**Product**
Robot vacuum and mop with a laser scanner. It sweeps, vacuums and wipes floors by itself.

**Who needs it**
Households with hard floors and short carpets, often with pets, who want the floor done daily without moving furniture or tending the machine.

**Volume and maker**
- 60,000 a year.
- We mould plastic household goods and assemble by hand at benches.
- No mould may have more than two slides.

**Size and mass**
- Runs under furniture with 105 mm of clearance and between chair legs 400 mm apart. Soft bristles may reach further.
- At most 3.5 kg without water.

**Cleaning**
- Brushes a strip at least 150 mm wide and wipes one at least 230 mm wide.
- Sweeps along skirting boards on at least one side.
- Carries 0.32 kg of water and at least 200 ml of dust.

**Driving**
- At least 0.25 m/s on a level floor.
- Crosses door sills up to 18 mm high.
- Feels contact across its front half and stops at stairs.
- Maps walls up to 5 m away, with a class 1 laser.

**Power**
- 14.4 V battery, 35 W rated power.
- 160 minutes of cleaning on one charge at the normal setting.
- Must fit our existing dock, which the robot backs onto: two spring pins, 82 mm to each side of the centreline and 70 mm above the floor, giving 20 V and 1.2 A.

**Use and care**
- Indoors, among dust, hair, drips and wet cloths.
- Dust and water are carried to the sink without tools.
- Brushes, filter and cloth are changed by hand. The battery is changed with a screwdriver, without opening the top.

The designer's answer:

**What the floor asks of it**

I plan for 3.0 kg dry. With 0.32 kg of water the weight is 3.32 × 9.81 = 32.6 N, so no wheel carries more than about 16 N on a level floor. The hard case is a sill: the body lies on it while the wheels hang down and must still pull. The other awkward case is a full tank, which sits behind the axle and tries to lift the nose.

**One vessel at the back**

Water could go into the mop plate. The cloth covers about 124 cm², so 320 ml would stand 26 mm deep. That fits under 105 mm, but the user would carry two vessels and we would make two latches. I put dust in the middle and water around it in one cartridge that pulls out at the rear. A button lowers a tooth by 3.3 mm out of a 3 mm catch. The cartridge's lid then comes off for the dust and the filter.

The cartridge puts its load behind the wheels. The battery therefore goes at the front, with a sintered steel counterweight beside it: 17.8 cm³ × 6.8 g/cm³ = 121 g.

**Keeping the scanner low**

A motor under the scanning head would meet the air duct. Raising the head by the motor's 12.3 mm can would make the robot 107 mm high. The motor stands 45 mm to the side instead and drives the head by a round belt at 5.9 to 1. The height is 95 mm. A fixed cap on four posts guards the head.

**Wheels that still pull on a sill**

Each 70 mm wheel hangs on an arm that swings 30 degrees and lets it drop 26.7 mm. The spring pulls 13 N with the body down. A short spring of 1 N/mm would be slack after 13 mm of the 20 mm that its end travels. I use a long one of 0.19 N/mm, which still pulls 9.1 N at full drop.

With the wheels 20 mm down, the springs press each tyre with 10.1 × 39.2 / 50 = 7.9 N. At a friction of 0.7 the two pull 11 N. The body drags (32.6 − 15.8) × 0.5 = 8.4 N. That needs 4.2 N × 0.035 m = 0.15 N m a wheel, against 0.22 rated.

Three spur stages give 58.7 to 1 from a size 370 motor. At 82 rpm the robot does 0.30 m/s. A ball bearing beside the wheel and a plain bore in the gear lid carry the axle. The bumper's strip stays 20.5 mm above the floor, and 45-degree ramps on the base plate and the caster lift the nose.

**Brushes that follow the floor**

A roller fixed to the body would leave the floor in a dip and jam on carpet. Its frame therefore floats, 2.5 mm down and 5 mm up. A silicone boot with one thin fold joins it to the cartridge.

- Main brush: a size 385 motor through 7 to 1 gives 0.008 × 7 = 0.056 N m before losses, for 0.045 at 1,150 rpm.
- Side brush: 40.3 to 1 gives 0.060 N m before losses, for 0.04 at 135 rpm. Its hub is 142 mm from the centre and its bristles reach 88 mm, so it sweeps about 53 mm beyond the body.
- Scanner: 0.6 × 5.9 = 3.5 mN m before losses, for 3 at 300 rpm.

**Air and water**

A bought blower draws air through the roller's chamber, the boot, the dust box, the filter and a flat welded duct. Water should flow only while the robot wipes, so a small pump blows air into the closed tank and pushes water through two silicone valves. Each ends in a skin 0.25 mm thick with a 2.4 mm slit, cut by a blade after moulding, that closes by itself at rest. A full tank stands 43 mm above it and presses with 0.42 kPa. An open 0.6 mm hole would hold 4 × 0.072 / 0.6 = 0.48 kPa by surface tension in clean water, but only about 0.2 with detergent.

**Materials and moulds**

At 60,000 a year nearly every piece repays a mould.

- Housings are ABS, and the visible shell and bumper PC-ABS. Walls are about 2 mm, with draft. Steel that shuts on steel leans about 4 degrees.
- The rear grilles are separate pieces, moulded along their slots, which spares the large moulds a slide.
- Gear cases are glass-filled nylon. Gears are acetal running against nylon.
- Seals that must stretch are moulded silicone. Flat gaskets are cut from foam.
- The roller tube is extruded, sawn and drilled.

**Bought parts and leads**

Motors, blower, pump, battery, laser ranger, sensors, bearings, pins and screws are bought. The main board lies over the battery with its sockets round the edge. Leads to the wheels and the floating brush have slack. Those to the shell have a loop, so that they can be plugged in while the shell is held 60 mm above the chassis.

**Building and servicing it**

Wheel, brush, scanner and cartridge modules are built aside. The chassis takes the caster, boot and brush module, then the blower, duct, pump and side gearbox, then the wheels and main board. The fitted-out shell follows, then the covers and the bumper. Battery and base plate close it from below.

The side brush snaps off. The roller comes out under a cover with two pinch latches. With the mop and side brush off, seven screws open the base plate to reach the battery.

**Check against the brief**

- Clearance and chair legs: met, 95 of 105 mm high and at most about 353 of 400 mm across, from the bumper's band to the dock contacts.
- Mass: met on the 3.0 kg estimate, for 3.5; to be weighed.
- Brushed strip: met, 25 × 6.6 + 4 = 169 mm for 150. Wiped strip: met, about 265 mm for 230.
- Skirting: met, on the right side only, by 108 + 88 − 175 = 21 mm.
- Water and dust: about 323 and 210 ml by estimate, for 320 and 200; fill tests to come. If either falls short, the tank's deck must rise.
- Speed: met, 0.30 m/s for 0.25.
- Sills of 18 mm: to be tested. The pull exceeds the drag by 2.6 N on assumed friction. That friction holds a tyre only 35 degrees up from its lowest point, and the edge meets it at 61, so the lugs must bite or be made deeper.
- Contact and stairs: the bumper spans the front half; two bumper switches and four cliff sensors are provided; side blows and stopping distance to be tested.
- Mapping: met by the ranger's 6 m rating, for 5, and class 1 laser, except in the shadows of the four posts, which fill in as it moves.
- Battery voltage: met, 14.4 V.
- Rated power of 35 W: missed with every drive at its rated load. Main brush, wheels and side brush then draw 8.3 + 8.8 + 1.4 = 18.5 W and the blower 22 W, 40.5 W before electronics. The firmware must slow the blower to keep within 35 W.
- Run time: to be tested. 14.4 × 3.2 = 46 Wh allows a mean of 17.3 W over 160 minutes. At full speed the blower alone takes more, so the normal setting slows it to about 17.3 − 13 = 4.3 W, if all else keeps to 13 W, not the drives' rated 18.5 W. That draw and the dust pick-up at that speed must be tested before release; if either fails, the robot needs a larger and heavier battery and a larger bay in the chassis, as the present pack fills its own.
- Dock: met in position. The contacts are 4.4 mm high and centred at 70 mm, and reach from 54 to 110 mm off the centreline. 20 V can fill the 16.8 V pack.
- Two slides at most: not shown yet; each mould's undercuts have to be listed before steel is cut.
- Care and emptying by hand, battery by screwdriver: met, with a button, snaps, latches and seven screws below.

**Trade-offs and open points**

- With a full cartridge and no mop, the caster carries only about 1 N by estimate. Hard acceleration or a slope near 6 degrees could lift the nose. This stays open: the counterweight must be heavier.
- The wheel springs sit just under the dry wheel load. One that is 10% too strong could raise the empty body by about 2.5 mm, enough to miss the dock's pins. On that way it loses about 0.35 N, or 3%, so up to about 7% the body stays down. Springs that pull over 13.6 N at their fitted length are sorted out, a limit to be matched to the weighed body.
- Dirt or a lasting bend in the silicone may keep a drip valve's slit ajar and make it drip. Someone could slip on the puddle, so before release it has to be tested that the slits hold a full tank with detergent in it and open only under the pump's pressure; their flow has to be tested too.
- The wheel gears have only a plain 6800 bearing and a closed case against dust, hair and drips. The bearing must become the sealed 2RS type.
- Firmware stops the drives. The power key cuts the motor supply without it, but there is no safety relay, so the firmware's faults must be analysed before release.

design.py (build123d, millimetres) builds the pieces and their assembly, and ends with product, the parts list, where each made piece names the folder of its shop programs. Its other words: bodies: what moves as one, the first standing still; joins: how the copies of a body hold; joints: a tree, each at 0 in the pose drawn; stops: copies that meet at the end of a range; couples: gears, screws, belts and cables; followers: pushed along until they touch; rolls: how it runs on the floor; springs: their two ends; cables: drawn only; order: each copy with the way it comes from, and how far; show: about six seconds of the product at work; along: threaded on before the wire is fixed; bends: pressed aside as the other moves; limbs: a latch, tab or flap that bends as part of its piece; yearly: how many are made in a year; spec: the ratings, loads, sizes and flows of such a product; drives: what moves each axis; tools: tool points with their payload. Part 1 of 4:

FILE: design.py
"""Round robot vacuum and mop with a laser scanner. It faces -y; its left side is +x."""
import functools
import math

from build123d import *


# Moulding and fastening
WALL, THIN, DRAFT = 2.0, 1.8, 0.7
PLAY = 0.2  # running clearance of moulded bores
PRESS, LIGHT_PRESS, BEARING_PRESS = 0.04, 0.02, 0.08  # interference of pins, in filled nylon, and of bearings; a shoulder, flat, knurl or keeper backs each up
PLATE, RIB = 2.5, 1.4  # floor and base plate; ribs
PILOT, CLEAR, SPOT = 2.3, 3.2, 6.4  # pilot, clearance and head room of a 2.9 screw for plastics
PILOT_S, CLEAR_S, SPOT_S = 1.75, 2.5, 4.8  # the same for a 2.2 screw
BOSS, BOSS_S = 6.4, 5.0
LEAD_IN = 0.4  # chamfer at the mouth of a fit
COVE, COVE_S, ROUND = WALL / 2, THIN / 2, 1.5 * WALL  # radius of inside corners between walls, between thin ones, and of the outside corner over them
SHUT_OFF = 4  # lean of an edge beside which steel shuts on steel
DIRECTOR = (0.8, 0.4)  # foot and height of the ridge that melts in an ultrasonic weld

# Body; azimuths are degrees from the front toward the left
R, HEIGHT = 175, 95
GROUND, FLAT_R, RIM_Z = 10, 128, 23  # the belly: flat, then an arc up to the rim
FLOOR, FLOOR_TOP = 24, 26.5  # chassis floor
DECK, DECK_TOP, TOP = 74, 76, 78
CREST_R, SHOULDER_R, SHOULDER_Z = 165, 174, 75.4
COVER_R, RING_R, RING_Z = 157, 81, 76.6
RING_GATE = (5, 84, 0.8)  # half width of the pocket under the ring's gate, the flat that the gate lies on, and the pocket's depth
CLIMB, PLATE_R, TAB_R, TABS = 20.5, 163, 166.5, ((6.5, 18), (60.5, 72))  # all in front of the ramp stays above a 20 mm sill; the base plate's edge and its tabs
BUMPER_END, GAP, GAP_SLANT = 6, 8, 14
BAND_Z, SKIRT_Z, SILL_Z = 30, 70, 65  # seams of the rear wall
WALL_TOP, FRONT_WALL_R, FLANGE_R = 72, 160, 169
WELL_R, WELL_Z, WELL_TOP = 78, 65, 67  # the sunk middle of the shell
MOUNT_Z, MOUNT_TOP = 33, 35  # ears of the wheel covers and the blower
POST_TOP, SHELL_SPRUE = 62, (12, -52)  # where chassis and shell are screwed together, and a boss for the sprue
SHELL_SCREWS = [(101, -118.5), (-101, -118.5), (156, 32), (-156, 32), (138, 88), (-138, 88), (76, -40), (-72, -66)]
DECK_SCREWS, DECK_SEAT = [(90.7, 72), (-90.7, 72)], 73.55  # from above, at the root of the roof over the cartridge
BASE_SCREWS = [(66, -121, 16), (-66, -121, 16), (150, -8, 16), (-150, -8, 16), (0, 2, 16), (124, 97, 20), (-124, 97, 20)]  # x, y, seat
COVER_HOOKS, HOOK_LENGTH, HOOK_WIDTH, BARB = [(92, 12), (140, 55), (98, 112), (40, 145), (36, -146), (112, -98), (146, -36)], 8, 8, 0.6
BATTERY_PLUG = (51, -92)  # under the floor
LEAD_HOLES, BATTERY_HOLE, WELL_HOLE, ROOF_HOLE = [(42, -118), (-42, -118)], (BATTERY_PLUG[0], -70.5), (32, -55), (56, -15)
ROOF_HOLE_D = 11  # passes the brush motor's XH plug
PLUG_HOLE = 18  # passes the plugs of the battery's, scanner's and keys' leads
HOOK_RAMP = 0.65  # slope of a barb that must let go
LABEL = [(-45, -52), (40, -52), (45, -47), (45, -27), (-45, -27)]
SILL_NOTCH, SCOOP = (80, 90, 3.5), (-37, 250, 98)  # ends and depth of the two notches in front of the mop; azimuth, distance and radius of the scoop that the side brush sweeps
WING_EDGE = [(96, 103), (108.5, 116.5), (117, 128.5), (117, 140)]  # beside the tank the base plate ends in a land 1 mm high
RIB_Y, RIB_Z = (-60.5, -29, 8.5), 17
UNDER_RIBS = [*[((a, y), (b, y)) for y, a, b in zip(RIB_Y, (-86, -20, -86), (84, 84, 40))], *[((x, RIB_Y[0]), (x, RIB_Y[1 if x > 40 else 2])) for x in (-86, -20, 16, 40, 62, 84)], ((60, -113), (108, -77))]
FLOOR_RIBS = [((37, -84), (70, -84), 40), ((72, -86), (70, -112), 40), ((72, -82), (75.5, -44), 40), ((74, -115), (97, -118), 40), ((76, -36), (76, -24), 46), ((37, -59), (72, -43), 32),
              ((-37, -72), (-68, -67), 32), ((10, 12), (10, -30), 40), ((10, -12), (43, -12), 38), ((150, 71), (107, 71), 33)]  # ends and top
BAY_RIB_Z = 65.1  # the ribs over the cartridge run from the sunk middle and the deck screws to the catch and the rim
BAY_RIBS = [((22, 77), (22, 158.5)), ((48, 64), (48, 165.5)), ((82, 62), (82, 151)), ((48, 64), (82, 82)), ((82, 62), (64, 48)), ((82, 100), (48, 130))]
DECK_RIBS = [*[((s * a[0], a[1]), (s * b[0], b[1]), BAY_RIB_Z) for a, b in BAY_RIBS for s in (1, -1)], *[((-82, y), (82, y), BAY_RIB_Z) for y in (100, 130)],
             *[((x, -(86 ** 2 - x ** 2) ** 0.5), (x, -138), 71) for x in (-54, -18, 18, 54)]]

# Bumper
BUMPER_TRAVEL, BUMPER_Z, BUMPER_IN, LIP_R = 3.5, 23.7, 171.8, 161
RUB_R, RUB_IN, RUB_Z, RUB_ANGLE = 176.6, 173.3, 28, 73  # the proud band
WINDOW_Z, WINDOW_TOP, WINDOW_T, WINDOW_DIP, DIP_ANGLES = 41.5, 62, 1.5, 2.5, (18, 19.3, 34.1, 35.4)
WINDOW_GATE = (6.5, 0.7, 0.7)  # half width of the gate on its top edge, the lip in front of that, and room over it
STRIP_Z, STRIP_SEAT, STRIP_R, STRIP_SCREW_R, STRIP_SCREWS = 21.5, 22.3, 165.3, 169.5, (-88, -58, -31, -4.7, 31, 58, 88)
BUMPER_SWAY = (2.3, 2.2)  # how far a glancing blow moves it sideways, and back on the flank of its slots
BUMPER_BOSS_TOP, BUMPER_RIBS, GUIDE, GUIDE_D = 31, (18, 44, 70, 114, 134), (156.5, -30), 4.2
LEVER_PIVOT, LEVER_TIP_ANGLE, LEVER_Z, LEVER_H, LEVER_POST = (38, -141), 26, 32.2, 6, 4.2
LEVER_SPRING_AT, LEVER_SPRING, LEVER_SWITCH_AT = 27, 13, (10.8, 9.9)
EYE_ANGLES, EYE_R, EYE_Z, EYE_BOARD = (-33.3, 0, 33.3), 151.5, 52, (22, 16, 1.6)  # infrared boards
WALL_EYE_R, WALL_EYE_ANGLE, WALL_EYE_W, WALL_EYE_TOP = 161.5, -59, 10, EYE_Z + 6  # time-of-flight sensor
CLIFFS, CLIFF = [(32, -153), (-32, -153), (142, -65), (-142, -65)], (22, 9, 16.5)  # length, width, height of its face
CLIFF_SOCKET = 5

# Rear wall
GRILLE_COLUMNS, GRILLE_SLOTS, GRILLE_PITCH, GRILLE_SLOT = [(43, 62), (64, 83), (85, 104)], 8, 4.4, 2.5
GRILLE_KEY = (40, 46, 29)  # notch in its lower tongue
GRILLE_GATE, GATE_ROOM = 100, 0.6  # azimuth of its gate, and the depth of a pocket for what is left of one
CONTACT_ANGLES, CONTACT_R, CONTACT_Z, CONTACT_W, CONTACT_T, CONTACT_TAB = (17.8, 38.8), 176, 70, 4.4, 0.5, 9

# Wheels; the arm's own frame is (rearward, up, outward) from the axle on its inner face
WHEEL_D, WHEEL_W, TRACK, RIM_D, LUGS = 70, 17, 237, 61, 18
AXLE_Z, ARM_X = WHEEL_D / 2, 128
PIVOT, SWING, PIVOT_D, PIVOT_L = (-52, 30), 30, 4, 60
TRAIN_TILT, ARM_R, NOSE_R = 13, 22.4, 14.2
STAGES = [(0.8, 12, 48), (0.6, 12, 48), (0.5, 12, 44)]  # module, pinion, wheel, from the axle to the motor: 58.7 to 1
SHIFT, BACKLASH, GEAR_PIN = 0.3, 0.05, 2
CASE_IN, CASE_OUT, PIN_BOSS, PIN_SEAT, PIVOT_BOSS = 13.6, 15.6, 16, 3.3, 17.1  # depth of a gear case and its bosses
THRUST = 0.4  # a boss that holds a gear, and what is left of its gate, off the wall of the case
ARM_SCREWS = [(16, 16.6), (16, -16.6), (36.5, 13.9), (36.5, -13.9)]  # along and across the train
HORN_R, HORN_T, SPRING_R, SPRING_X, SPRING_POST = 42, 4, 39.5, 137, (40, 69.5)
HORN_PEG_D, SPRING_POST_D, GUTTER_W, GUTTER_DEPTH = 3.4, 5, 6.4, 1.2  # the wheel spring's anchors, and the gutter under it in the cover's roof
HOUSING_X, HOUSING_Y, HOUSING_Z, HUMP_Z = (87.4, 106, 147.4), (-73, -26.5, 44.5), 65, 73.4
HOUSING_SCREWS = [(152.5, 12), (128, -78), (138, 49.5)]
WHEEL_HOLE_X, WHEEL_HOLE_Y = (108, 131.5, 145.4), (-42, 26, 42)

# Caster
CASTER_Y, SOCKET_D, TRAIL, CASTER_D, CASTER_W, CASTER_PIN = -132, 46, 8, 26, 21, 30
SOCKET_Z, STEM_D, STEM_Z, STEM_TOP = 35.2, 4, 27, 45

# Main brush
ROLLER_Y, ROLLER_Z, ROLLER_L, ROLLER_R, TUBE_R, TWIST = 37, 19, 181, 19, 12, 55
TUBE_WALL, TUFT_D, TUFT_PITCH, TUFTS, STUD_PITCH, STUDS = 3, 3, 6.6, 26, 15.6, 11  # holes for the tufts of a row and the studs of a blade
# The frame floats: it stands on its bristles, drawn unbent, and its weight sinks them 1 mm until the scraper wipes the floor. It can drop 2.5 mm into a dip and rise 5 mm.
FLOAT, FLOAT_DROP, FLOAT_ANGLE, STUB_D, SCRAPER_LIFT = (-17, 24), 2.7, 5.3, 4.2, 1.3
BRUSH_COVER, MOUTH, GUARD_X, SOLE_Z, FRAME_Z = (105, 15, 81), (91, 22, 56), 33, 3, 5
FRAME_X, FACET = (-104, 91.5), 88  # the chamber's ends, and y + z of its outlet face
BRUSH_STAGES, BRUSH_TILT = [(0.8, 18, 28), (0.6, 12, 54)], 18  # 7 to 1
BRUSH_CASE_SCREWS, BRUSH_LID_SCREWS = [(19.2, 37.2), (65.3, 25.3)], [(-9.5, 34), (42.5, 33), (51.8, 13)]
COVER_FIELD, COVER_STEP, SEAM = (93, 19.5, 76.5), 74.5, (0.8, 0.4)  # half width, front and back of the line round the cover's mouth; the line across each wing; their width and depth
LATCH, FINGER_HOLE = (41, 74.5, 6.5), (53, 67.5, 78.4)  # place and width of a latch's tab; outer end, front and back of the hole beside it
BRUSH_CASE_IN, BLOCK_X, BLOCK_W, BLOCK_T = 10.8, -91, 14, 6
BRUSH_BEARING, BRUSH_SEAT, BUSH = (8, 12, 3.5), 0.8, (3, 8, 4)  # sealed ball bearing MR128 at the driven end and its shoulder; sintered bush at the other
BRUSH_WELL, CEILING, ROOF = (106, 13, 84), 48.5, 50.5

# Side brush
SIDE, SIDE_REACH, SIDE_ARM, SIDE_ARM_Z, SIDE_POSE = (-108, -92), 88, 38, 6.8, 50
SIDE_STAGES, SIDE_TILT, SIDE_TOP = [(0.8, 12, 33), *STAGES[1:]], -15, 42.6  # 40.3 to 1
SIDE_GATE = (4.9, 0, 3.2)  # the floor of the dimple in which the gear is gated
SIDE_SCREWS, SIDE_SHAFT, SIDE_SHAFT_Z = [(36, 20), (36, -20)], 4, (5.5, 43)

# Scanner and turret
TURRET_Y, CAP_R, CAP_Z, CAP_SEAM, TURRET_R, TURRET_Z, TURRET_POST = 8, 55, 87, 91, 57, 77, (35, 32)
HEAD_R, HEAD_TOP, LENS_Z = 29.3, 89.5, 82
PULLEY_R, MOTOR_PULLEY_R, BELT_D, BELT_Z, BELT_SPAN = 27.3, 4, 1.5, 72.3, 45
SCANNER_EARS, TURRET_EARS, EAR_Z, TURRET_FOOT = (40, (70, 160, 200, 290)), (62, (30, 150, 210, 330)), 70, 71
BEARING_Z, TABLE_TOP, HOOD_SCREWS = 69.6, 75.4, (21, (90, 215, 325))
SCAN_TEETH, SCAN_TOOTH, ZERO_TOOTH, ANGLE_SENSOR = 15, 4, 2, 270  # the angle ring and its zero mark
KEYS, KEY_BOARD, KEY_SCREW, KEY_DROP, LAMP_X = (-63, 70.3), (38, 10, 1.6), 16, 1.2, 5  # touch keys for power and dock
ELECTRODE = (7, 6.4, 4)  # conductive foam from a key's pad up to the ring, and its free height

# Air, power and control
FAN, FAN_R, FAN_TOP, FAN_EYE, FAN_EARS = (-46, -26), 36, 48.4, 34, (41, (40, 140, 250))
DUCT_W, DUCT_TOP, DUCT_SCREWS, DUCT_EAR_Z = 60, 62, [(-70, 36), (58, 32)], 55.5
BATTERY, BATTERY_Y, BATTERY_ROOF = (70, 37, 37), -86, 53.5
BOARD, BOARD_Z, BOARD_T = [(-40, -68), (-40, -142), (46, -142), (86, -118), (86, -68)], 57, 1.6
ROOF_SCREWS, POST_SCREWS = [(-30, -82), (30, -82)], [(72, -84), (70, -114), (-27, -119), (31, -126)]
BOARD_SCREWS = ROOF_SCREWS + POST_SCREWS
SOCKETS = {  # side-entry sockets on the main board's edge: mouth, the azimuth that it faces, pins
    "right wheel": (-29, -68, 180, 8), "fan": (-13.5, -68, 180, 4), "pump": (-4, -68, 180, 2), "cartridge": (3.5, -68, 180, 2), "keys": (15, -68, 180, 6), "scanner": (29.5, -68, 180, 5),
    "scanner motor": (40, -68, 180, 2), "brush": (48.5, -68, 180, 2), "battery": (60.5, -68, 180, 3), "dock": (72, -68, 180, 2), "left wheel": (86, -88, 90, 8), "speaker": (86, -104, 90, 2), "left cliff": (56, -136, 31, 5),
    "left bumper": (39, -142, 0, 2), "infrared": (28, -142, 0, 5), "right bumper": (-13.5, -142, 0, 2), "right cliff": (-24, -142, 0, 5), "wall": (-40, -134, 270, 4), "side brush": (-40, -124.5, 270, 3)}
COUNTERWEIGHT, WEIGHT_PLAN, WEIGHT_H, WEIGHT_HOLE = (54, -98.2), (29, 26, 3), 25, 6.8  # beside the battery: place; length, width and corner radius; height; hole for its post
WEIGHT_TOP, WEIGHT_WASHER, WEIGHT_PILOT = FLOOR_TOP + WEIGHT_H, (3.2, 9, 0.8), 10  # washer ISO 7093, and the depth of the pilot in the post
PUMP, PUMP_SEAT, SPEAKER = (-122, 60), 23.1, (105, -97)

# Bay and cartridge
BAY_X, BAY_Y, NOSE_X, NOSE_Y, SLOPE = 131, 86, 86, 62, 112.5  # SLOPE: y + z of the inlet face
RAIL_X, INLET, INLET_Z = 120.5, (39, 33, 6.5), 38.5  # half widths below and above, half height
NOZZLE, SENSE = (PUMP[0], 40), (-98, 58)
TANK_Z, TANK_TOP, LID_Z, LID_TOP = 12.5, 50, 52, 64.7
DUST_X, DUST_Y, FILTER, FILL, DRIP = 53, 145, (86, 46, 9), (100, 108), (72, 116)
DUST_WALL, FILL_ROOM, GRIP = 2.6, 34, (28, 165, 30)  # the wall between dust and water; finger room round the plug; half width, rear and top of the finger pocket under the tank
DUST_FRONT, FOAM_T, SQUEEZED, ORIFICE = 69, 1.5, 0.9, 0.6  # gaskets, free and fitted; the air grommet's orifice
SLIT = (2.4, 0.04, 0.25)  # in each drip valve: its length, its width as drawn, and the thickness of the skin
LID_HOOK, LID_HOOK_L, LID_HOOK_W = (68, 110), 9.8, 14  # abreast of the middle of the deck gasket
BUTTON_X, BUTTON_Y, BUTTON_TOP, BUTTON_TRAVEL, CATCH_Y, TOOTH_TOP = 42, 152.5, 64.5, 3.3, 157.9, 68
THUMB_X, THUMB_Y, THUMB_Z = 14, 161, 73.5  # the well in the button, and the roof of the notch over it
BUTTON_POST, BUTTON_POST_D, BUTTON_SEAT, BUTTON_SPRING = (19.2, 167.5), 5.2, 61.9, (30, 166)  # guides, up-stops and springs lie abreast of the thumb
MOP_X, MOP_Y, MOP_Z, CLOTH_T = 148, (85, 92), 3.2, 2  # the cloth as the floor presses it
MOP_TOE, MOP_NOSE, MOP_TOP = (107, 1.2), 8.9, 9.7  # the ramp that lifts the mop onto a step and shields the cloth's edge
MOP_PEGS, MOP_RESTS, MOP_CLIP, MOP_WINDOW = [(82, 99), (-82, 99)], [(40, 138), (-40, 138)], (58, 120, 10), 2.4


def sin(a):
    return math.sin(math.radians(a))


def cos(a):
    return math.cos(math.radians(a))


def tan(a):
    return math.tan(math.radians(a))


def polar(r, azimuth):
    return r * sin(azimuth), -r * cos(azimuth)


def spun(point, angle, about=(0, 0)):
    u, v = point[0] - about[0], point[1] - about[1]
    return about[0] + u * cos(angle) - v * sin(angle), about[1] + u * sin(angle) + v * cos(angle)


def circle_of(r, angles, centre=(0, 0)):
    return [(centre[0] + r * cos(a), centre[1] + r * sin(a)) for a in angles]


def symmetric(half):
    return [*half, *[(-x, y) for x, y in reversed(half) if x]]


def rectangle(x0, x1, y0, y1):
    return [(x0, y0), (x1, y0), (x1, y1), (x0, y1)]


# Features. Each drafted one is widest at z0 and narrows toward z1.

def sketch(outline, grow=0.0):
    with BuildSketch() as plan:
        if isinstance(outline, list):
            Polygon(*outline, align=None)
        else:
            add(outline)
        if grow:
            offset(amount=grow, kind=Kind.INTERSECTION)
    return plan.sketch


def hull(*circles):
    """Tangents and arcs round circles (x, y, r), given anticlockwise."""
    pairs = list(zip(circles, circles[1:] + circles[:1]))
    ways = [math.degrees(math.atan2(b[1] - a[1], b[0] - a[0]) - math.acos((a[2] - b[2]) / math.dist(a[:2], b[:2]))) for a, b in pairs]
    on = lambda c, a: (c[0] + c[2] * cos(a), c[1] + c[2] * sin(a))
    with BuildSketch() as plan:
        with BuildLine():
            for (a, b), way, after in zip(pairs, ways, ways[1:] + ways[:1]):
                Line(on(a, way), on(b, way))
                ThreePointArc(on(b, way), on(b, way + (after - way) % 360 / 2), on(b, after))
        make_face()
    return plan.sketch


def arc_band(r0, r1, a0, a1):
    with BuildSketch() as plan:
        with BuildLine():
            for r in (r0, r1):
                ThreePointArc(polar(r, a0), polar(r, (a0 + a1) / 2), polar(r, a1))
            for a in (a0, a1):
                Line(polar(r0, a), polar(r1, a))
        make_face()
    return plan.sketch


def rise(outline, z0, z1, taper=DRAFT, grow=0.0):
    with BuildPart() as body:
        extrude(sketch(outline, grow), abs(z1 - z0), dir=(0, 0, 1))
        if taper:
            draft([f for f in body.faces() if abs(f.normal_at().Z) < 0.5], Plane.XY, taper)
        if z1 < z0:
            mirror(about=Plane.XY, mode=Mode.REPLACE)
    return Pos(0, 0, z0) * body.part


def flare(outline, z0, z1, taper=DRAFT):
    """True to its outline at z0, and wider toward z1."""
    return rise(outline, z1, z0, taper, abs(z1 - z0) * tan(taper))


def block(x0, x1, y0, y1, z0, z1, taper=DRAFT):
    return rise(rectangle(x0, x1, y0, y1), z0, z1, taper)


def rib(a, b, z0, z1):
    """A drafted wall from one point to another."""
    heading = math.degrees(math.atan2(b[1] - a[1], b[0] - a[0]))
    half = RIB / 2 + abs(z1 - z0) * tan(DRAFT) / 2
    return Pos(*a) * Rot(0, 0, heading) * block(-half - 0.1, math.dist(a, b) + half + 0.1, -half, half, z0, z1)


def turned(profile, a0=0, a1=360):
    """A profile of (r, z) about z, from one azimuth to another."""
    with BuildPart() as body:
        with BuildSketch(Plane.XZ.rotated((0, 0, a0 - 90))):
            add(sketch(profile))
        revolve(axis=Axis.Z, revolution_arc=a1 - a0)
    return body.part


def post(x, y, d, z0, z1, taper=DRAFT):
    return Pos(x, y) * turned([(0, z0), (d / 2, z0), (d / 2 - abs(z1 - z0) * tan(taper), z1), (0, z1)])


def rod(x, y, d, z0, z1):
    return post(x, y, d, z0, z1, 0)


def pilot(x, y, d, z0, z1):
    """A deep hole for a screw, open at z0."""
    return post(x, y, d + 0.08, z0, z1, 0.6)


def lead_in(x, y, d, z, way, size=LEAD_IN):
    """The chamfer of a hole whose mouth lies at z and faces up (1) or down (-1)."""
    return post(x, y, d + 2 * size + 0.2, z + 0.1 * way, z - (size + 0.1) * way, 45)


def director(plan, grow, z):
    """An energy director on a wall's top; plan gives the wall's outline, grown by so much."""
    foot, high = DIRECTOR
    with BuildPart() as ridge:
        add(rise(plan(grow + foot / 2), z, z + high, 35))
        cut(rise(plan(grow - foot / 2 + high * tan(35)), z + high, z, 35))
    return ridge.part


def register(plan, wall, z, keep_clear):
    """A lid's tapered lip inside the wall of its case; it stops short of these circles (x, y, d)."""
    with BuildPart() as lip:
        add(rise(plan, z + 0.01, z - 1.8, 6, -wall - 0.05))
        cut(rise(plan, z - 1.81, z + 0.02, 2, -wall - 1.3), *[post(x, y, d, z - 1.9, z + 0.1, 2) for x, y, d in keep_clear])
    return [s for s in lip.solids() if s.volume > 8]


def along_x(outline, x0, x1, taper=0.0):
    return Plane.YZ * rise(outline, x0, x1, taper)


def along_y(outline, y0, y1, taper=0.0):
    return Plane.XZ * rise(outline, -y0, -y1, taper)


def rod_x(y, z, d, x0, x1, taper=0.0):
    return Plane.YZ * post(y, z, d, x0, x1, taper)


def rod_y(x, z, d, y0, y1, taper=0.0):
    return Plane.XZ * post(x, z, d, -y0, -y1, taper)


def both(*shapes):
    return [s for shape in shapes for s in (shape, shape.mirror(Plane.YZ))]


def cut(*shapes):
    add(list(shapes), mode=Mode.SUBTRACT)


def keep(shape):
    add(shape, mode=Mode.INTERSECT)


def inside_corners(part):
    """The edges along which two faces meet in a hollow angle."""
    normals, corners = {}, ShapeList()
    for face in part.faces():
        for edge in face.edges():
            normal = face.normal_at(edge @ 0.5)
            if edge in normals and normal.cross(edge % 0.5).dot(normals[edge]) > sin(30):
                corners.append(edge)
            normals[edge] = normal
    return corners


def cove(body, radius, z=None, but=lambda middle: False):
    """Rounds the inside corners of a body as it stands: all of them, or those at one height."""
    fillet([e for e in inside_corners(body.part) if (z is None or abs((e @ 0.5).Z - z) < 0.01) and not but(e @ 0.5)], radius)


def rounded(solid, radius, mouth):
    """A block or a pocket with all its edges rounded but those at the height of its mouth."""
    with BuildPart() as body:
        add(solid)
        fillet([e for e in body.edges() if abs((e @ 0.5).Z - mouth) > 0.01], radius)
    return body.part


def other_hand(part):
    with BuildPart() as mirrored:
        add(part)
        mirror(about=Plane.YZ, mode=Mode.REPLACE)
    return mirrored.part


def hook(length, width, lean=-0.15, ramp=0.0, taper=1):
    """A snap arm on z = 0; its barb points to +x and catches at z = length. It leans outward where steel reaches the barb from below. With a ramp, a firm pull lets it go."""
    barb = BARB + max(lean, 0)
    with BuildPart() as arm:
        add(along_y([(-1.35 + min(lean, 0), -0.5), (0, -0.5), (lean, length - (0.2 - lean) * ramp), (barb, length + (barb - 0.2) * ramp), (barb - 0.1, length + 0.8), (-0.2, length + 2.2), (-1.15 + min(lean, 0), length + 2.2)], -width, width))
        keep(block(-5, 5, -width / 2, width / 2, -0.5, length + 3, taper))
    return arm.part


def barb_window(width, reach, top=0.01, back=-0.05):
    """The window in the floor under a hook's barb. Its sides run on into those of the arm, and lean like its front."""
    with BuildPart() as window:
        add(along_y([(back, -PLATE - 0.5), (reach + (PLATE + 0.5) * tan(SHUT_OFF), -PLATE - 0.5), (reach - top * tan(SHUT_OFF), top), (back, top)], -width, width))
        keep(rise(rectangle(-5, 5, -width / 2, width / 2), -PLATE - 0.5, top + 1, SHUT_OFF, PLATE * tan(SHUT_OFF)))
    return window.part


def one_flat(d):
    """Section of a motor's shaft where it drives."""
    with BuildSketch() as plan:
        Circle(d / 2)
        with Locations((d - 0.4, 0)):
            Rectangle(d, d, mode=Mode.SUBTRACT)
    return plan.sketch


def teeth(module, count, shift=0.0):
    """Involute spur teeth of 20 degrees, one of them on +x."""
    pitch = module * count / 2
    base, tip, root = pitch * cos(20), pitch + module * (0.9 + shift), pitch - module * (1.25 - shift)
    involute = lambda r: math.tan(a := math.acos(min(base / r, 1))) - a
    half = lambda r: math.degrees((math.pi / 2 + 2 * shift * tan(20) - BACKLASH / module) / count + involute(pitch) - involute(r))
    foot, edges = base if base > root + 0.1 else root, []
    for k in range(count):
        at = lambda r, side, step=0: spun((r, 0), 360 * (k + step) / count + side * half(r))
        for side in (-1, 1):
            edges.append(Edge.make_three_point_arc(at(foot, side), at((foot + tip) / 2, side), at(tip, side)))
            edges += [Edge.make_line(at(root, side), at(foot, side))] if foot > root else []
        edges += [Edge.make_line(at(tip, -1), at(tip, 1)), Edge.make_line(at(root, 1), at(root, -1, 1))]
    return Face(Wire(edges))


def spans(stages):
    """How far each shaft of a straight train lies from the output."""
    return [sum(m * (a + b) / 2 for m, a, b in stages[:k]) for k in range(len(stages) + 1)]


def train(stages, heading):
    """Place of each shaft of a straight train, turned so that its teeth mesh."""
    angles = [0]
    for _, pinion, wheel in stages:
        angles.append(heading + 180 + 180 / pinion - (angles[-1] - heading) * wheel / pinion)
    return [Pos(*spun((s, 0), heading)) * Rot(0, 0, a) for s, a in zip(spans(stages), angles)]


# The skin

BELLY_R = ((R - FLAT_R) ** 2 + (RIM_Z - GROUND) ** 2) / 2 / (RIM_Z - GROUND)


def flank_r(z):
    return R - (R - SHOULDER_R) * (z - FLOOR) / (SHOULDER_Z - FLOOR)


@functools.cache
def belly(inset=0.0):
    """All that lies above the underside."""
    on = lambda a: (FLAT_R + (BELLY_R - inset) * sin(a), GROUND + BELLY_R - (BELLY_R - inset) * cos(a))
    with BuildSketch() as section:
        with BuildLine():
            ThreePointArc(on(0), on(20), on(40))
            Polyline(on(40), (on(40)[0], TOP), (0, TOP), (0, GROUND + inset), on(0))
        make_face()
    return turned(section.sketch)


def gap_plan(end, far):
    """All on one side of the slanted cut at the bumper's ends."""
    return symmetric([(200, far), (200, end + (200 - R) * tan(GAP_SLANT)), (140, end - (R - 140) * tan(GAP_SLANT))])


def tank_section(grow=0.0):
    return sketch(symmetric([(86, 8.5), (108, 17), (116, 23.5), (RAIL_X - 0.6, BAND_Z + 0.05), (BAY_X - 0.3, BAND_Z + 0.05), (BAY_X + 0.2, SKIRT_Z)]), grow)


def inlet_plan(grow=0.0):
    low, high, half = INLET
    return sketch(symmetric([(low, -half), (high, half)]), grow)


def sloped_hole(face, grow, through=WALL):
    """An upright hole through a wall of 45 degrees, clear for the inlet; face is y + z of the wall's upper side."""
    low, high, half = INLET
    y = face - INLET_Z + (SLOPE - face) / 2
    return flare(symmetric([(low + 1.6 * grow, y + (half + grow) * cos(45)), (high + grow, y - (half + grow + through) * cos(45))]), face - y - 11, face - y + 10)


def on_slope(face):
    return Plane(origin=(0, SLOPE - INLET_Z + (face - SLOPE) / 2, INLET_Z + (face - SLOPE) / 2), x_dir=(-1, 0, 0), z_dir=(0, 1, 1))


def facing(x, y):
    return Pos(x, y) * Rot(0, 0, math.degrees(math.atan2(x, -y)))


LEVER_TIP = polar(RUB_IN - 3.1, LEVER_TIP_ANGLE)
LEVER_L = math.dist(LEVER_PIVOT, LEVER_TIP)
LEVER_ANGLE = math.degrees(math.atan2(LEVER_TIP[1] - LEVER_PIVOT[1], LEVER_TIP[0] - LEVER_PIVOT[0]))
LEVER_FRAME = Pos(*LEVER_PIVOT) * Rot(0, 0, LEVER_ANGLE)
SWITCH_PITCH, SWITCH_T = 6.5, 5.8  # subminiature microswitch 12.8 x 6.5 x 5.8
SIDE_FRAME = Pos(*SIDE, SIDE_TOP) * Rot(0, 0, SIDE_TILT) * Rot(180, 0, 0)
SIDE_EARS = [tuple((SIDE_FRAME * Pos(*p)).position)[:2] for p in SIDE_SCREWS]


def switch_pegs(x, y, z, d):
    return [rod(x + s * SWITCH_PITCH / 2, y, d, z - 0.5, z + 2.9) for s in (-1, 1)]


def card_slot(width, thickness, z):
    """Two slotted ribs on the floor for a small board that stands at height z."""
    with BuildPart() as ribs:
        add(both(block(width / 2 - 1.6, width / 2 + 1.8, -thickness / 2 - 1.5, thickness / 2 + 1.5, FLOOR_TOP - 1, z + 5)))
        cut(flare(rectangle(-width / 2 - 0.1, width / 2 + 0.1, -thickness / 2 - 0.05, thickness / 2 + 0.05), z, z + 6))
    return ribs.part


def bumper_slot(x, y, r, front):
    """The room that a peg or boss of the bumper sweeps; its pointed front centres the bumper."""
    aside, back = BUMPER_SWAY
    return hull((x, y + BUMPER_TRAVEL - 0.12, r), (x - aside, y + back, r), (x, y - front, r), (x + aside, y + back, r))


def boss_slots():
    """Notches in the floor's edge, through which the bumper's bosses come in from the front."""
    return [rise(bumper_slot(*polar(STRIP_SCREW_R, a), 3.5, 40), FLOOR - 1, FLOOR_TOP + COVE + 0.1, SHUT_OFF) for a in STRIP_SCREWS]


POCKET_Y = FLOAT[0] - 6
WELL_PLAN = [(-BRUSH_WELL[0], BRUSH_WELL[2]), (-BRUSH_WELL[0], POCKET_Y), (-96, POCKET_Y), (-96, BRUSH_WELL[1]), (44, BRUSH_WELL[1]), (44, POCKET_Y), (BRUSH_WELL[0], POCKET_Y), (BRUSH_WELL[0], BRUSH_WELL[2])]
CELL_PLAN = rectangle(-BATTERY[0] / 2 - 1, BATTERY[0] / 2 + 1, BATTERY_Y - BATTERY[1] / 2 - 0.8, BATTERY_Y + BATTERY[1] / 2 + 0.8)
RAIL_POCKETS = [[(RAIL_X + 2, 102), (BAY_X, 102), (BAY_X, 109), (RAIL_X + 2, 118)], rectangle(RAIL_X + 2, BAY_X, BAY_Y + 1, 92.5)]
SWITCH_CLIP, CLIP_W, CLIP_WINDOW = LEVER_FRAME * Pos(LEVER_SWITCH_AT[0] + 6.55, LEVER_SWITCH_AT[1] - 1.75, FLOOR_TOP) * Rot(0, 0, 180), 5, 1.7
NO_COVE = [(160, -18), (145, -80), (0, -107), (10, -107), (24, -107), (121, 83), (133.5, 85)]  # the side walls' ends and the slits beside the caster's socket and the rear posts leave no room for a radius
CLIP_L = LEVER_Z + SWITCH_T / 2 + 0.05 - FLOOR_TOP


def well_room(grow=0.0):
    """The room under the chassis in which the brush frame floats; the bay's sloping wall closes it at the rear."""
    slope = SLOPE - (WALL - grow) / cos(45)
    with BuildPart() as room:
        add(rise(WELL_PLAN, FLOOR, CEILING + grow, grow=grow))
        cut(along_x([(slope - 20, 20), (slope - 60, 60), (100, 60), (100, 20)], -100, 100) & block(grow - NOSE_X - 2.4, NOSE_X + 2.4 - grow, 0, 120, CEILING + WALL, FLOOR - 2))
    return room.part

def make_chassis():
    well_x = BRUSH_WELL[0]
    bay = symmetric([(NOSE_X, NOSE_Y), (NOSE_X, BAY_Y), (BAY_X, BAY_Y), (BAY_X, 190)])
    rear = gap_plan(BUMPER_END + GAP, 200)
    with BuildPart() as bay_walls:
        add(rise(bay, FLOOR, WALL_TOP, grow=2.7))
        keep(post(0, 0, 2 * R - 6.4, FLOOR, WALL_TOP))
    with BuildPart() as bay_room:
        add(flare(bay, FLOOR_TOP, WALL_TOP + 1))
        cut(along_x([(SLOPE - 20, 20), (SLOPE - 80, 80), (0, 80), (0, 20)], -100, 100), block(-140, 140, BAY_Y - 0.2, 200, 20, BAND_Z, 0) - block(-RAIL_X, RAIL_X, 0, 210, 19, 40, 0))
        add(flare(rectangle(-RAIL_X, RAIL_X, BAY_Y + 0.03, 190), FLOOR - 1, BAND_Z + 1))
    with BuildPart() as chassis:
        # floor and rear band
        add(turned([(0, FLOOR), (R, FLOOR), (flank_r(BAND_Z), BAND_Z), (172.8, BAND_Z), (172.7, FLOOR_TOP), (0, FLOOR_TOP)]))
        keep(rise(rear, FLOOR, BAND_Z + 1))
        add(post(0, 0, 2 * FLANGE_R, FLOOR, FLOOR_TOP, 2))
        # walls behind the bumper
        add(rise(arc_band(FRONT_WALL_R, FRONT_WALL_R + 2.5, -54, 56), FLOOR_TOP - 1, WALL_TOP))
        add(both(rise(arc_band(FRONT_WALL_R, FRONT_WALL_R + 2.5, 83.5, 98), FLOOR_TOP - 1, WALL_TOP), rise(arc_band(164.9, 167, 61, 84), FLOOR_TOP - 1, WALL_TOP)))
        cut(*both(rise(arc_band(150, 168, 18.5, 27.2), WALL_TOP + 1, LEVER_Z - 4)),
            *[Rot(0, 0, a) * block(-9, 9, -170, -150, WALL_TOP + 1, EYE_Z - 7) for a in EYE_ANGLES])
        # brush well, cartridge bay, battery bay and caster socket
        add([rise(WELL_PLAN, FLOOR, ROOF, grow=WALL), bay_walls.part, rise(CELL_PLAN, FLOOR, BATTERY_ROOF, grow=WALL),
             post(0, CASTER_Y, SOCKET_D + 2 * WALL, FLOOR, SOCKET_Z + WALL), post(0, CASTER_Y, 8.6, SOCKET_Z, STEM_TOP), block(-10, 10, CASTER_Y + 20, CASTER_Y + 26, FLOOR_TOP - 1, SOCKET_Z + WALL - 0.1)])
        add([post(x, y, 11, FLOOR, POST_TOP) for x, y in SHELL_SCREWS])  # hollow posts for the shell
        cove(chassis, COVE, but=lambda p: math.hypot(p.X, p.Y) > FLANGE_R or any(math.dist((abs(p.X), p.Y), at) < 2 for at in NO_COVE))
        # the groove for each grille panel, and its key
        add(both(rise(arc_band(168.7, 170.5, 96, 127), FLOOR_TOP - 1, BAND_Z + 1), block(163.5, 168.3, GRILLE_KEY[0] + 0.1, GRILLE_KEY[1] - 0.1, FLOOR_TOP - 1, GRILLE_KEY[2] - 0.1)))
        cut(*both(Rot(0, 0, GRILLE_GATE) * block(-3, 3, -172.6, -170.6, FLOOR_TOP + 0.1, FLOOR_TOP - GATE_ROOM, 10)))
        cut(bay_room.part, rounded(well_room(), COVE, FLOOR), rounded(rise(CELL_PLAN, FLOOR, BATTERY_ROOF - WALL), COVE, FLOOR))
        cut(*both(*[rise(pocket, FLOOR, BAND_Z - WALL) for pocket in RAIL_POCKETS]))
        cut(sloped_hole(SLOPE, 1.2), block(-DUCT_W - 0.5, DUCT_W + 0.5, 55, NOSE_Y + 2, WALL_TOP + 1, ROOF), rod(0, CASTER_Y, STEM_D + PLAY, FLOOR, STEM_TOP),
            post(*ROOF_HOLE, ROOF_HOLE_D, ROOF + 1, CEILING - 1, 2))
        cut(*bay_ports(), block(-NOSE_X - 0.2, NOSE_X + 0.2, 55, NOSE_Y + 2, WALL_TOP + 1, LID_TOP))
        add([post(x, y, BOSS, ROOF - 1, WALL_TOP) for x, y in DECK_SCREWS])
        # wheel openings, notches for the brush frame's stubs, and room for the bumper's bosses and pegs
        x0, x1, x2 = WHEEL_HOLE_X
        cut(*both(rise([(89.6, -57), (x2, -57), (x2, WHEEL_HOLE_Y[2]), (x0 + 0.2, WHEEL_HOLE_Y[2]), (x0 + 0.2, -47), (89.6, -47)], FLOOR_TOP + COVE, FLOOR - 1, 2),
                  block(well_x - 1, x0 + 1, FLOAT[0] - STUB_D / 2 - 0.15, FLOAT[0] + STUB_D / 2 + 0.15, FLOOR - 1, FLOAT[1] + STUB_D / 2 + 0.1),
                  rise(bumper_slot(*GUIDE, GUIDE_D / 2 + 0.12, -0.12), FLOOR, FLOOR_TOP + 0.01, 0)))
        cut(*boss_slots())
        add([rib(a, b, FLOOR + 1, RIB_Z) for a, b in UNDER_RIBS] + [rib(a, b, FLOOR_TOP - 1, z) for a, b, z in FLOOR_RIBS])
        # hollow posts for the main board
        add([post(x, y, 6.6, FLOOR, BOARD_Z) for x, y in POST_SCREWS] + [post(x, y, 5.6, BATTERY_ROOF - 1, BOARD_Z) for x, y in ROOF_SCREWS])
        cut(*[post(x, y, SPOT + 0.9, FLOOR, POST_TOP - WALL) for x, y in SHELL_SCREWS], *[post(x, y, 3.6, FLOOR, BOARD_Z - 6) for x, y in POST_SCREWS])
        # hollow post for the counterweight
        add(post(*COUNTERWEIGHT, WEIGHT_HOLE - PLAY, FLOOR, WEIGHT_TOP - PLAY))
        cut(post(*COUNTERWEIGHT, 3.6, FLOOR, WEIGHT_TOP - WEIGHT_PILOT), pilot(*COUNTERWEIGHT, PILOT, WEIGHT_TOP, WEIGHT_TOP - WEIGHT_PILOT - 1))
        # bosses
        mounts = [(s * x, y) for x, y in HOUSING_SCREWS for s in (1, -1)] + circle_of(*FAN_EARS, FAN)
        add([post(x, y, BOSS, FLOOR, MOUNT_Z) for x, y in mounts] + [post(x, y, BOSS_S, ROOF - 1, DUCT_EAR_Z) for x, y in DUCT_SCREWS]
            + [post(x, y, BOSS, FLOOR + 1, seat + WALL) for x, y, seat in BASE_SCREWS] + [post(8, -20, 4.2, FLOOR + 1, RIB_Z)]
            + [post(x, y, BOSS, FLOOR, z) for x, y in SIDE_EARS for z in (SIDE_TOP - CASE_OUT, RIB_Z + 0.5)])
        add(both(*[block(x - 0.75, x + 0.75, PIVOT[0] - 4, PIVOT[0] + 4, FLOOR_TOP - 1, PIVOT[1] + 2) for x in (HOUSING_X[0] - 1.1, HOUSING_X[2] + 1.1)]))  # keep the pivot pins in
        # bumper levers: post, spring seat, and the switch's pad and hook
        pad_x, pad_y = LEVER_SWITCH_AT
        seat_y, pad_z = 2 + LEVER_SPRING, LEVER_Z - SWITCH_T / 2
        add(both(*[LEVER_FRAME * f for f in (
            post(0, 0, 6.4, FLOOR, LEVER_Z - LEVER_H / 2 - 0.1), post(0, 0, LEVER_POST, FLOOR_TOP, LEVER_Z + LEVER_H / 2 + 0.2),
            rise([(LEVER_SPRING_AT + u, seat_y + v) for u, v in symmetric([(2.7, -0.08), (2.7, -4), (4.3, -4), (4.3, 1.8)])], FLOOR_TOP - 1, LEVER_Z + 4),
            block(pad_x - 4.5, pad_x + 4.5, pad_y - 1.3, pad_y + 1.3, FLOOR_TOP - 1, pad_z), *switch_pegs(pad_x, pad_y, pad_z, 1.9))], SWITCH_CLIP * hook(CLIP_L, CLIP_W, 0.1, taper=SHUT_OFF)))
        cut(*both(SWITCH_CLIP * barb_window(CLIP_W, CLIP_WINDOW)))
        # sensor slots, and seats for pump, speaker and exhaust foam
        add([Rot(0, 0, a) * Pos(0, -EYE_R) * card_slot(EYE_BOARD[0], EYE_BOARD[2], EYE_Z - EYE_BOARD[1] / 2) for a in EYE_ANGLES])
        add(Rot(0, 0, WALL_EYE_ANGLE) * Pos(0, -WALL_EYE_R) * card_slot(WALL_EYE_W, 1.6, EYE_Z - 6))
        # webs tie the outer slots to the post or wall beside them
        add([*both(Rot(0, 0, EYE_ANGLES[-1]) * Pos(EYE_BOARD[0] / 2, -EYE_R) * block(1, 4, -2.2, -0.2, FLOOR_TOP - 1, EYE_Z - 3.1)),
             Rot(0, 0, WALL_EYE_ANGLE) * Pos(-WALL_EYE_W / 2, -WALL_EYE_R) * block(-2.6, -0.8, -4.5, -0.5, FLOOR_TOP - 1, EYE_Z - 1.1)])
        add([Pos(*PUMP) * turned([(PUMP_SEAT / 2, FLOOR_TOP), (PUMP_SEAT / 2 + 1.7, FLOOR_TOP), (PUMP_SEAT / 2 + 1.6, 33), (PUMP_SEAT / 2 + 0.1, 33)]),
             Pos(*SPEAKER) * turned([(14.1, FLOOR_TOP), (15.8, FLOOR_TOP), (15.7, 29), (14.2, 29)]),
             block(-6, 18, -38.6, -36.6, FLOOR_TOP - 1, 46), block(-6, 18, -65.2, -61.9, FLOOR_TOP - 1, 46)])
        cove(chassis, WALL / 4, FLOOR_TOP, but=lambda p: abs(math.dist((p.X, p.Y), PUMP) - PUMP_SEAT / 2 - 1.7) > 0.05)
        # holes
        cut(*[rod(x, y, PILOT, 17, MOUNT_Z) for x, y in mounts + SIDE_EARS + [p[:2] for p in BASE_SCREWS]],
            *[rod(x, y, CLEAR, POST_TOP - 3, POST_TOP) for x, y in SHELL_SCREWS], *[pilot(x, y, PILOT + 0.1, WALL_TOP, ROOF + 1) for x, y in DECK_SCREWS],
            *[rod(x, y, PILOT_S, CEILING, BOARD_Z) for x, y in BOARD_SCREWS + DUCT_SCREWS],
            *both(pilot(*LEVER_PIVOT, PILOT_S, LEVER_Z + 4, FLOOR + 3)), *[post(x, y, 9, FLOOR_TOP + 0.01, FLOOR - 1, 2) for x, y in LEAD_HOLES],
            *[post(*at, d, FLOOR_TOP + 0.01, FLOOR - 1, 2) for at, d in ((FAN, 40), (SIDE, 8.3), (SPEAKER, 24), (BATTERY_HOLE, PLUG_HOLE))], rounded(post(0, CASTER_Y, SOCKET_D, FLOOR, SOCKET_Z), COVE, FLOOR))
    return chassis.part


def bay_ports():
    """Holes in the bay's front wall for the air nozzle and the contact block."""
    return [rod_y(*NOZZLE, 6.15, BAY_Y + 1, BAY_Y - 4) + rod_y(*NOZZLE, 9, BAY_Y + 1, BAY_Y - 1.42), along_y(rectangle(SENSE[0] - 7.6, SENSE[0] + 7.6, SENSE[1] - 4.1, SENSE[1] + 4.1), BAY_Y + 1, BAY_Y - 4)]


def plate_front(top, inset=0.0):
    """Inside the bumper's strip, with a tab at each cliff sensor. Its edge is a ramp that lifts the robot onto a sill."""
    ramp = lambda r: turned([(0, GROUND - 1), (r - inset / cos(45) - CLIMB + GROUND - 1, GROUND - 1), (r - inset / cos(45) + 10, CLIMB + 10), (0, CLIMB + 10)])
    with BuildPart() as front:
        add(post(0, 0, 2 * (PLATE_R - inset), top, GROUND) & ramp(PLATE_R))
        turn = math.degrees(inset / PLATE_R)
        add(both(*[rise(arc_band(150, TAB_R - inset, a0 + turn, a1 - turn), top, GROUND) & ramp(TAB_R) for a0, a1 in TABS]))
    return front.part


def make_base_plate():
    x0, x1, x2 = WHEEL_HOLE_X
    y0, y1, y2 = WHEEL_HOLE_Y
    half, front, back = BRUSH_COVER
    inside, rim_top = GROUND + PLATE, STRIP_Z - 0.3
    length, width, face = CLIFF
    with BuildPart() as wings:
        add(post(0, 0, 2 * R, FLOOR, GROUND))
        keep(rise(gap_plan(BUMPER_END + GAP, 200), FLOOR, GROUND))
    with BuildPart() as room:
        add([plate_front(FLOOR + 0.5, THIN), rise(gap_plan(BUMPER_END + GAP + THIN, 200), FLOOR + 1, GROUND) & post(0, 0, 2 * R - 6, FLOOR + 1, GROUND)])
        keep(belly(PLATE))
    with BuildPart() as features:
        add([post(x, y, SPOT + 3.4, GROUND, seat + WALL) for x, y, seat in BASE_SCREWS])
        add([post(*SIDE, 36.6, GROUND, 19) & plate_front(FLOOR, 1), post(0, CASTER_Y, SOCKET_D + 3.8, GROUND, FLOOR - 0.2), block(-118, 118, BAY_Y - WALL, BAY_Y, GROUND, FLOOR - 0.2)])
        add([facing(x, y) * block(-length / 2 - 1.7, length / 2 + 1.7, -width / 2 + 0.2, width / 2 + 1.7, GROUND, 20.5) for x, y in CLIFFS])
        add(both(block(x0 - 2.1, x0 + 1, FLOAT[0] - 4.2, FLOAT[0] + 4.2, GROUND, FLOOR - 0.2), block(BATTERY[0] / 2 + 0.3, BATTERY[0] / 2 + 1.8, BATTERY_Y - 14, BATTERY_Y + 14, GROUND, 20),
                 block(22, 84, -59.5, -58.2, GROUND, 15), block(12, 84, 7.5, 8.8, GROUND, 15)))
        keep(belly(1))
    with BuildPart() as plate:
        add([plate_front(rim_top), wings.part])
        keep(belly())
        cut(room.part)
        add(features.part)
        cut(along_y(tank_section(0.5), BAY_Y + 0.05, 200) & block(-140, 140, BAY_Y - 0.3, 210, 40, 0), block(-97, 97, MOP_Y[1], 200, inside + 1, GROUND - 1, 2))
        add(block(-97, 97, BAY_Y - 1, MOP_Y[1], inside, GROUND, 2))
        cut(rise(symmetric(WING_EDGE), FLOOR + 1, GROUND - 1, 2))
        # the brush opening has a notch for the gear case
        cut(rise([(-half - 1, front - 1), (90.5, front - 1), (90.5, 1), (half + 1, 1), (half + 1, back + 2.9), (-half - 1, back + 2.9)], inside + 1, GROUND - 1, 2),
            *both(flare([(x0, y0), (x2, y0), (x2, y1), (x1, y1), (x1, y2), (x0, y2)], GROUND - 1, FLOOR), block(x0 - 4, x0 + 2, FLOAT[0] - STUB_D / 2 - 0.15, FLOAT[0] + STUB_D / 2 + 0.15, FLOOR, FLOAT[1] - STUB_D / 2 - 0.1)),
            post(0, CASTER_Y, SOCKET_D + 0.4, GROUND - 1, FLOOR), post(*SIDE, 33, GROUND - 1, 17.2), post(*SIDE, 9, 20, 16, 2),
            rise(LABEL, GROUND - 0.1, GROUND + 0.3, 5), rod(*polar(SCOOP[1], SCOOP[0]), 2 * SCOOP[2], GROUND, FLOOR) - belly(0.3),
            *both(block(*SILL_NOTCH[:2], MOP_Y[1] - SILL_NOTCH[2], MOP_Y[1] + 1, inside + 0.1, GROUND - 1, 2)))
        cut(*[facing(x, y) * flare(rectangle(-length / 2 - 0.05, length / 2 + 0.05, -width / 2 - 0.05, width / 2 + 0.05), GROUND, 22) for x, y in CLIFFS])
        cut(*[f for x, y, seat in BASE_SCREWS for f in (post(x, y, SPOT, GROUND - 1, seat), rod(x, y, CLEAR, seat, seat + 3))])
    return plate.part


def contact_path():
    """The contact's inner face from its inner tab on: (flat, then a bend of so many degrees, on this radius)."""
    a0, a1 = CONTACT_ANGLES
    return [(CONTACT_TAB, 90 + a0, 0.5), (0.5, a1 - a0, CONTACT_R), (0.5, 90 - a1, 0.5), (CONTACT_TAB, 0, 0)]


def contact_stations():
    """Start of each flat, with its heading; the long bend is concentric with the body."""
    at, heading, stations, centres = (0, 0), 90, [], []
    for flat, angle, radius in contact_path():
        end = (at[0] + flat * cos(heading), at[1] + flat * sin(heading))
        stations.append((at, end, heading))
        centres.append((end[0] + radius * sin(heading), end[1] - radius * cos(heading)))
        at, heading = spun(end, -angle, centres[-1]), heading - angle
    shift = lambda p: (p[0] - centres[1][0], p[1] - centres[1][1])
    return [(shift(a), shift(b), h, shift(c)) for (a, b, h), c in zip(stations, centres)]


def contact_slots():
    first, *_, last = contact_stations()
    return both(*[along_y(rectangle(x - 0.8, x + 0.8, CONTACT_Z - CONTACT_W / 2 + PRESS / 2, CONTACT_Z + CONTACT_W / 2 - PRESS / 2), y - 9, y + 3)
                  for x, y in ((first[1][0] + 0.2, first[1][1]), (last[0][0] - 0.2, last[0][1]))])


def make_charging_contact():
    # its tabs are twisted behind the wall after fitting
    with BuildPart() as contact:
        with BuildSketch(Plane.XY.offset(-CONTACT_W / 2)):
            with BuildLine():
                ends = []
                for t in (0, CONTACT_T):
                    for (a, b, heading, centre), (_, angle, _) in zip(contact_stations(), contact_path()):
                        a, b = [(p[0] - t * sin(heading), p[1] + t * cos(heading)) for p in (a, b)]
                        Line(a, b)
                        ends += [a, b]
                        if angle:
                            ThreePointArc(b, spun(b, -angle / 2, centre), spun(b, -angle, centre))
                Line(ends[0], ends[8])
                Line(ends[7], ends[15])
            make_face()
        extrude(amount=CONTACT_W)
    return contact.part


def thumb_notch():
    return symmetric([(BUTTON_X + 1.3 + (THUMB_Z - SILL_Z + 1) * tan(SHUT_OFF), SILL_Z - 1), (BUTTON_X + 1.3, THUMB_Z)])


def make_upper_shell():
    ledge = DECK + 0.5
    with BuildPart() as rim:
        add(turned([(COVER_R + 0.4, DECK_TOP), (COVER_R + 0.5, 77.2), (160, 77), (CREST_R, TOP), (SHOULDER_R, SHOULDER_Z), (flank_r(SILL_Z), SILL_Z), (172, SILL_Z), (171.85, 73.6),
                    (CREST_R, 75.6), (COVER_R, DECK), (150, DECK), (150, DECK_TOP)]))
        cove(rim, COVE, 73.6)
        add(block(-48, 48, CATCH_Y - 0.1, CATCH_Y + 1.9, DECK_TOP, SILL_Z))  # the catch for the cartridge
        cove(rim, 0.3 * WALL, but=lambda p: abs(p.Y - CATCH_Y - 1) > 1.5 or p.Z > DECK_TOP - 0.1 or abs(p.X) > 47)
        keep(rise(gap_plan(BUMPER_END + GAP, 200), SILL_Z, TOP + 1))
        cut(*both(along_y([(113, SILL_Z - 1), (119, SKIRT_Z), (200, SKIRT_Z), (200, SILL_Z - 1)], 0, 200)))
        bezel = along_y([(45.5, SILL_Z), (111, SILL_Z), (116, CONTACT_Z), (112, 74.6), (54, 74.6)], 100, 200)
        add(both(bezel & turned([(173, SILL_Z), (CONTACT_R + 0.06, SILL_Z), (CONTACT_R - 0.06, 74), (173, 75.4)], 120, 180)))
        cut(along_y(thumb_notch(), THUMB_Y, 200), *contact_slots())
    with BuildPart() as ledge_ring:
        add(turned([(154.5, DECK + 1), (154.6, WALL_TOP), (162.5, WALL_TOP), (162.4, DECK), (156.6, DECK), (156.5, DECK + 1)]))
        keep(rise(gap_plan(BUMPER_END + GAP + 1, -200), WALL_TOP, TOP))
    with BuildPart() as ribs:
        add([rib(a, b, DECK + (1.8 if a[1] > 0 else 0.4), z) for a, b, z in DECK_RIBS])
        cut(rod(0, 0, 172.6, DECK + 0.3, TOP))
    with BuildPart() as shell:
        add(turned([(0, WELL_Z), (WELL_R + 1.8, WELL_Z), (WELL_R + WALL, ledge - WALL), (87.2, ledge - WALL), (87.3, DECK), (156.5, DECK), (156.4, DECK_TOP), (85.4, DECK_TOP), (85.3, ledge),
                    (WELL_R, ledge), (WELL_R - 0.2, WELL_TOP), (0, WELL_TOP)]))
        for z in (WELL_TOP, ledge - WALL):
            cove(shell, COVE, z)
        add([rim.part, ledge_ring.part])
        # room for what is left of the gates of ring and top cover
        cut(block(-RING_GATE[0], RING_GATE[0], -RING_GATE[1] - 1.1, -RING_GATE[1] + 3, ledge + 0.1, ledge - RING_GATE[2], 10), block(-6, 6, COVER_R - 2.5, COVER_R + 0.2, DECK_TOP + 0.1, DECK_TOP - GATE_ROOM, 10))
        add(both(rise(arc_band(168.1, 169.8, 97, 126), 75.5, SKIRT_Z)))  # a rib behind each grille panel
        add([post(x, y, BOSS + 0.3, DECK + (1.8 if y > 0 else 0.2), POST_TOP) for x, y in SHELL_SCREWS] + [post(*SHELL_SPRUE, 4.2, WELL_Z + 1, WALL_EYE_TOP + 0.1)])
        scanner, turret = circle_of(*SCANNER_EARS, (0, TURRET_Y)), circle_of(*TURRET_EARS, (0, TURRET_Y))
        keys = [(s * KEY_SCREW, y) for y in KEYS for s in (1, -1)]
        add([post(x, y, BOSS_S, WELL_Z + 1, EAR_Z) for x, y in scanner + keys] + [post(x, y, BOSS_S, WELL_Z + 1, TURRET_FOOT) for x, y in turret])
        add(list(ribs.solids()) + [post(x, y, SPOT + 3.6, DECK + 0.4, WALL_TOP) for x, y in DECK_SCREWS])
        # keepers over the drop switches, infrared boards and wall sensor
        add(both(post(SWITCH_AT[0], SWITCH_AT[1] - 1.75, 4, DECK + 0.4, HOUSING_Z + SWITCH_T + 0.15)))
        add([Rot(0, 0, a) * post(7 if a > 0 else -7, -EYE_R, 3.4, DECK + 0.4, EYE_Z + EYE_BOARD[1] / 2 + 0.1) for a in EYE_ANGLES])
        add(Rot(0, 0, WALL_EYE_ANGLE) * post(-3.3, 0.9 - WALL_EYE_R, 3.4, WALL_TOP + 0.4, WALL_EYE_TOP + 0.1))
        # slots and catches for the top cover's hooks
        add(both(*[block(x + 0.1, x + 2.6, y - 6, y + 6, DECK_TOP - 0.5, DECK_TOP - HOOK_LENGTH + 0.05) for x, y in COVER_HOOKS]))
        cut(*both(*[f for x, y in COVER_HOOKS for f in (block(x - 2.7, x + 0.15, y - 4.5, y + 4.5, DECK_TOP + 0.5, DECK - 0.1, 2), block(x - 1, x + 1.5, y - 4.6, y + 4.6, DECK_TOP + 0.5, DECK + 0.8, 2))]))
        cut(*[rod(x, y, PILOT, POST_TOP, DECK - 2) for x, y in SHELL_SCREWS],
            *[rod(x, y, PILOT_S, WELL_Z, DECK) for x, y in scanner + turret + keys],
            *[f for x, y in DECK_SCREWS for f in (post(x, y, SPOT, DECK_TOP + 0.1, DECK_SEAT, 2), rod(x, y, CLEAR, WALL_TOP - 1, DECK))],
            post(BELT_SPAN, TURRET_Y, 26, WELL_TOP + 0.01, WELL_Z - 1, 2), post(*WELL_HOLE, PLUG_HOLE, WELL_TOP + 0.01, WELL_Z - 1, 2))
    return shell.part


def make_top_cover():
    with BuildPart() as cover:
        add(turned(rectangle(RING_R + 0.45, COVER_R, DECK_TOP, TOP)))
        fillet(cover.edges().group_by(Axis.Z)[-1].filter_by(GeomType.CIRCLE), 0.6)
        cut(block(-10, 10, COVER_R - 0.1, R, DECK, TOP, 0))  # flat for the gate
        add(both(*[f for x, y in COVER_HOOKS for f in (Pos(x, y, DECK_TOP) * Rot(180, 0, 0) * hook(HOOK_LENGTH + 0.05, HOOK_WIDTH, ramp=HOOK_RAMP), block(x - 1, x + 1.2, y - 4.2, y + 4.2, DECK_TOP + 0.5, DECK_TOP - 1, 2))]))
    return cover.part


def make_dished_ring():
    """Smoked, so that the lamps shine through."""
    with BuildPart() as ring:
        add(turned([(0, RING_Z - THIN), (WELL_R - 0.5, RING_Z - THIN), (WELL_R - 0.2, DECK + 0.5), (85, DECK + 0.5), (85, DECK_TOP), (RING_R, DECK_TOP), (RING_R - 0.1, TOP), (RING_R - 1.2, TOP + 0.2),
                    (RING_R - 2.4, RING_Z), (0, RING_Z)]))
        cut(post(0, TURRET_Y, 2 * TURRET_R + 1, RING_Z + 0.1, DECK, 2), block(-20, 20, -R, -RING_GATE[1], DECK_TOP + 0.1, DECK, 2))
    return ring.part


def make_light_guide():
    """Under the ring, it leads the two lamps up and keeps the key's electrode in place."""
    length, width, _ = ELECTRODE
    with BuildPart() as guide:
        add([block(-LAMP_X - 1.9, LAMP_X + 1.9, -width / 2, width / 2 + 1.9, 0, -1.5, 3), *both(post(LAMP_X, 0, 2.2, -1, -2, 3))])
        cut(block(-length / 2 - 0.2, length / 2 + 0.2, -width, width / 2 + 0.2, -1.6, 0.1, 3))
    return guide.part


def grille_skin(inset):
    return turned([(0, FLOOR - 20), (flank_r(FLOOR - 20) - inset, FLOOR - 20), (flank_r(HEIGHT) - inset, HEIGHT), (0, HEIGHT)])

def make_left_grille():
    low, high = BAND_Z + 0.05, SKIRT_Z - 0.05
    with BuildPart() as panel:
        add(turned([(170.7, FLOOR_TOP + 0.1), (172.5, FLOOR_TOP + 0.1), (172.6, low), (flank_r(low), low + 0.1), (flank_r(high), high - 0.1), (171.7, high), (171.6, 72.6), (170, 72.7), (170.05, 68.4),
                    (flank_r(68) - WALL, 67.8), (flank_r(32) - WALL, 32.2), (170.75, 31.6)], 90, 140))
        keep(rise(gap_plan(BUMPER_END + GAP, 200), FLOOR, TOP, 0) & block(BAY_X + 0.6, 200, 0, 200, FLOOR, TOP, 0))
        cut(along_x(rectangle(105, 130, 0, 100), 100, 200) & grille_skin(WALL + 0.1), along_x(rectangle(*GRILLE_KEY[:2], FLOOR, GRILLE_KEY[2]), 150, 180))
        add(turned([(173.5, 31.3), (176.4, 31.9), (176, 68.1), (173, 68.7)], 100, 130) & along_x([(41, 30), (106, 30), (106, 70), (41, 70)], 130, 180, 0.7))
        for y0, y1 in GRILLE_COLUMNS:
            levels = [(low + high) / 2 + (k - (GRILLE_SLOTS - 1) / 2) * GRILLE_PITCH for k in range(GRILLE_SLOTS)]
            cut(*[along_x(rectangle(y0, y1, z - GRILLE_SLOT / 2, z + GRILLE_SLOT / 2), math.sqrt(177 ** 2 - y0 ** 2), math.sqrt(171 ** 2 - y1 ** 2), DRAFT) for z in levels])
    return panel.part
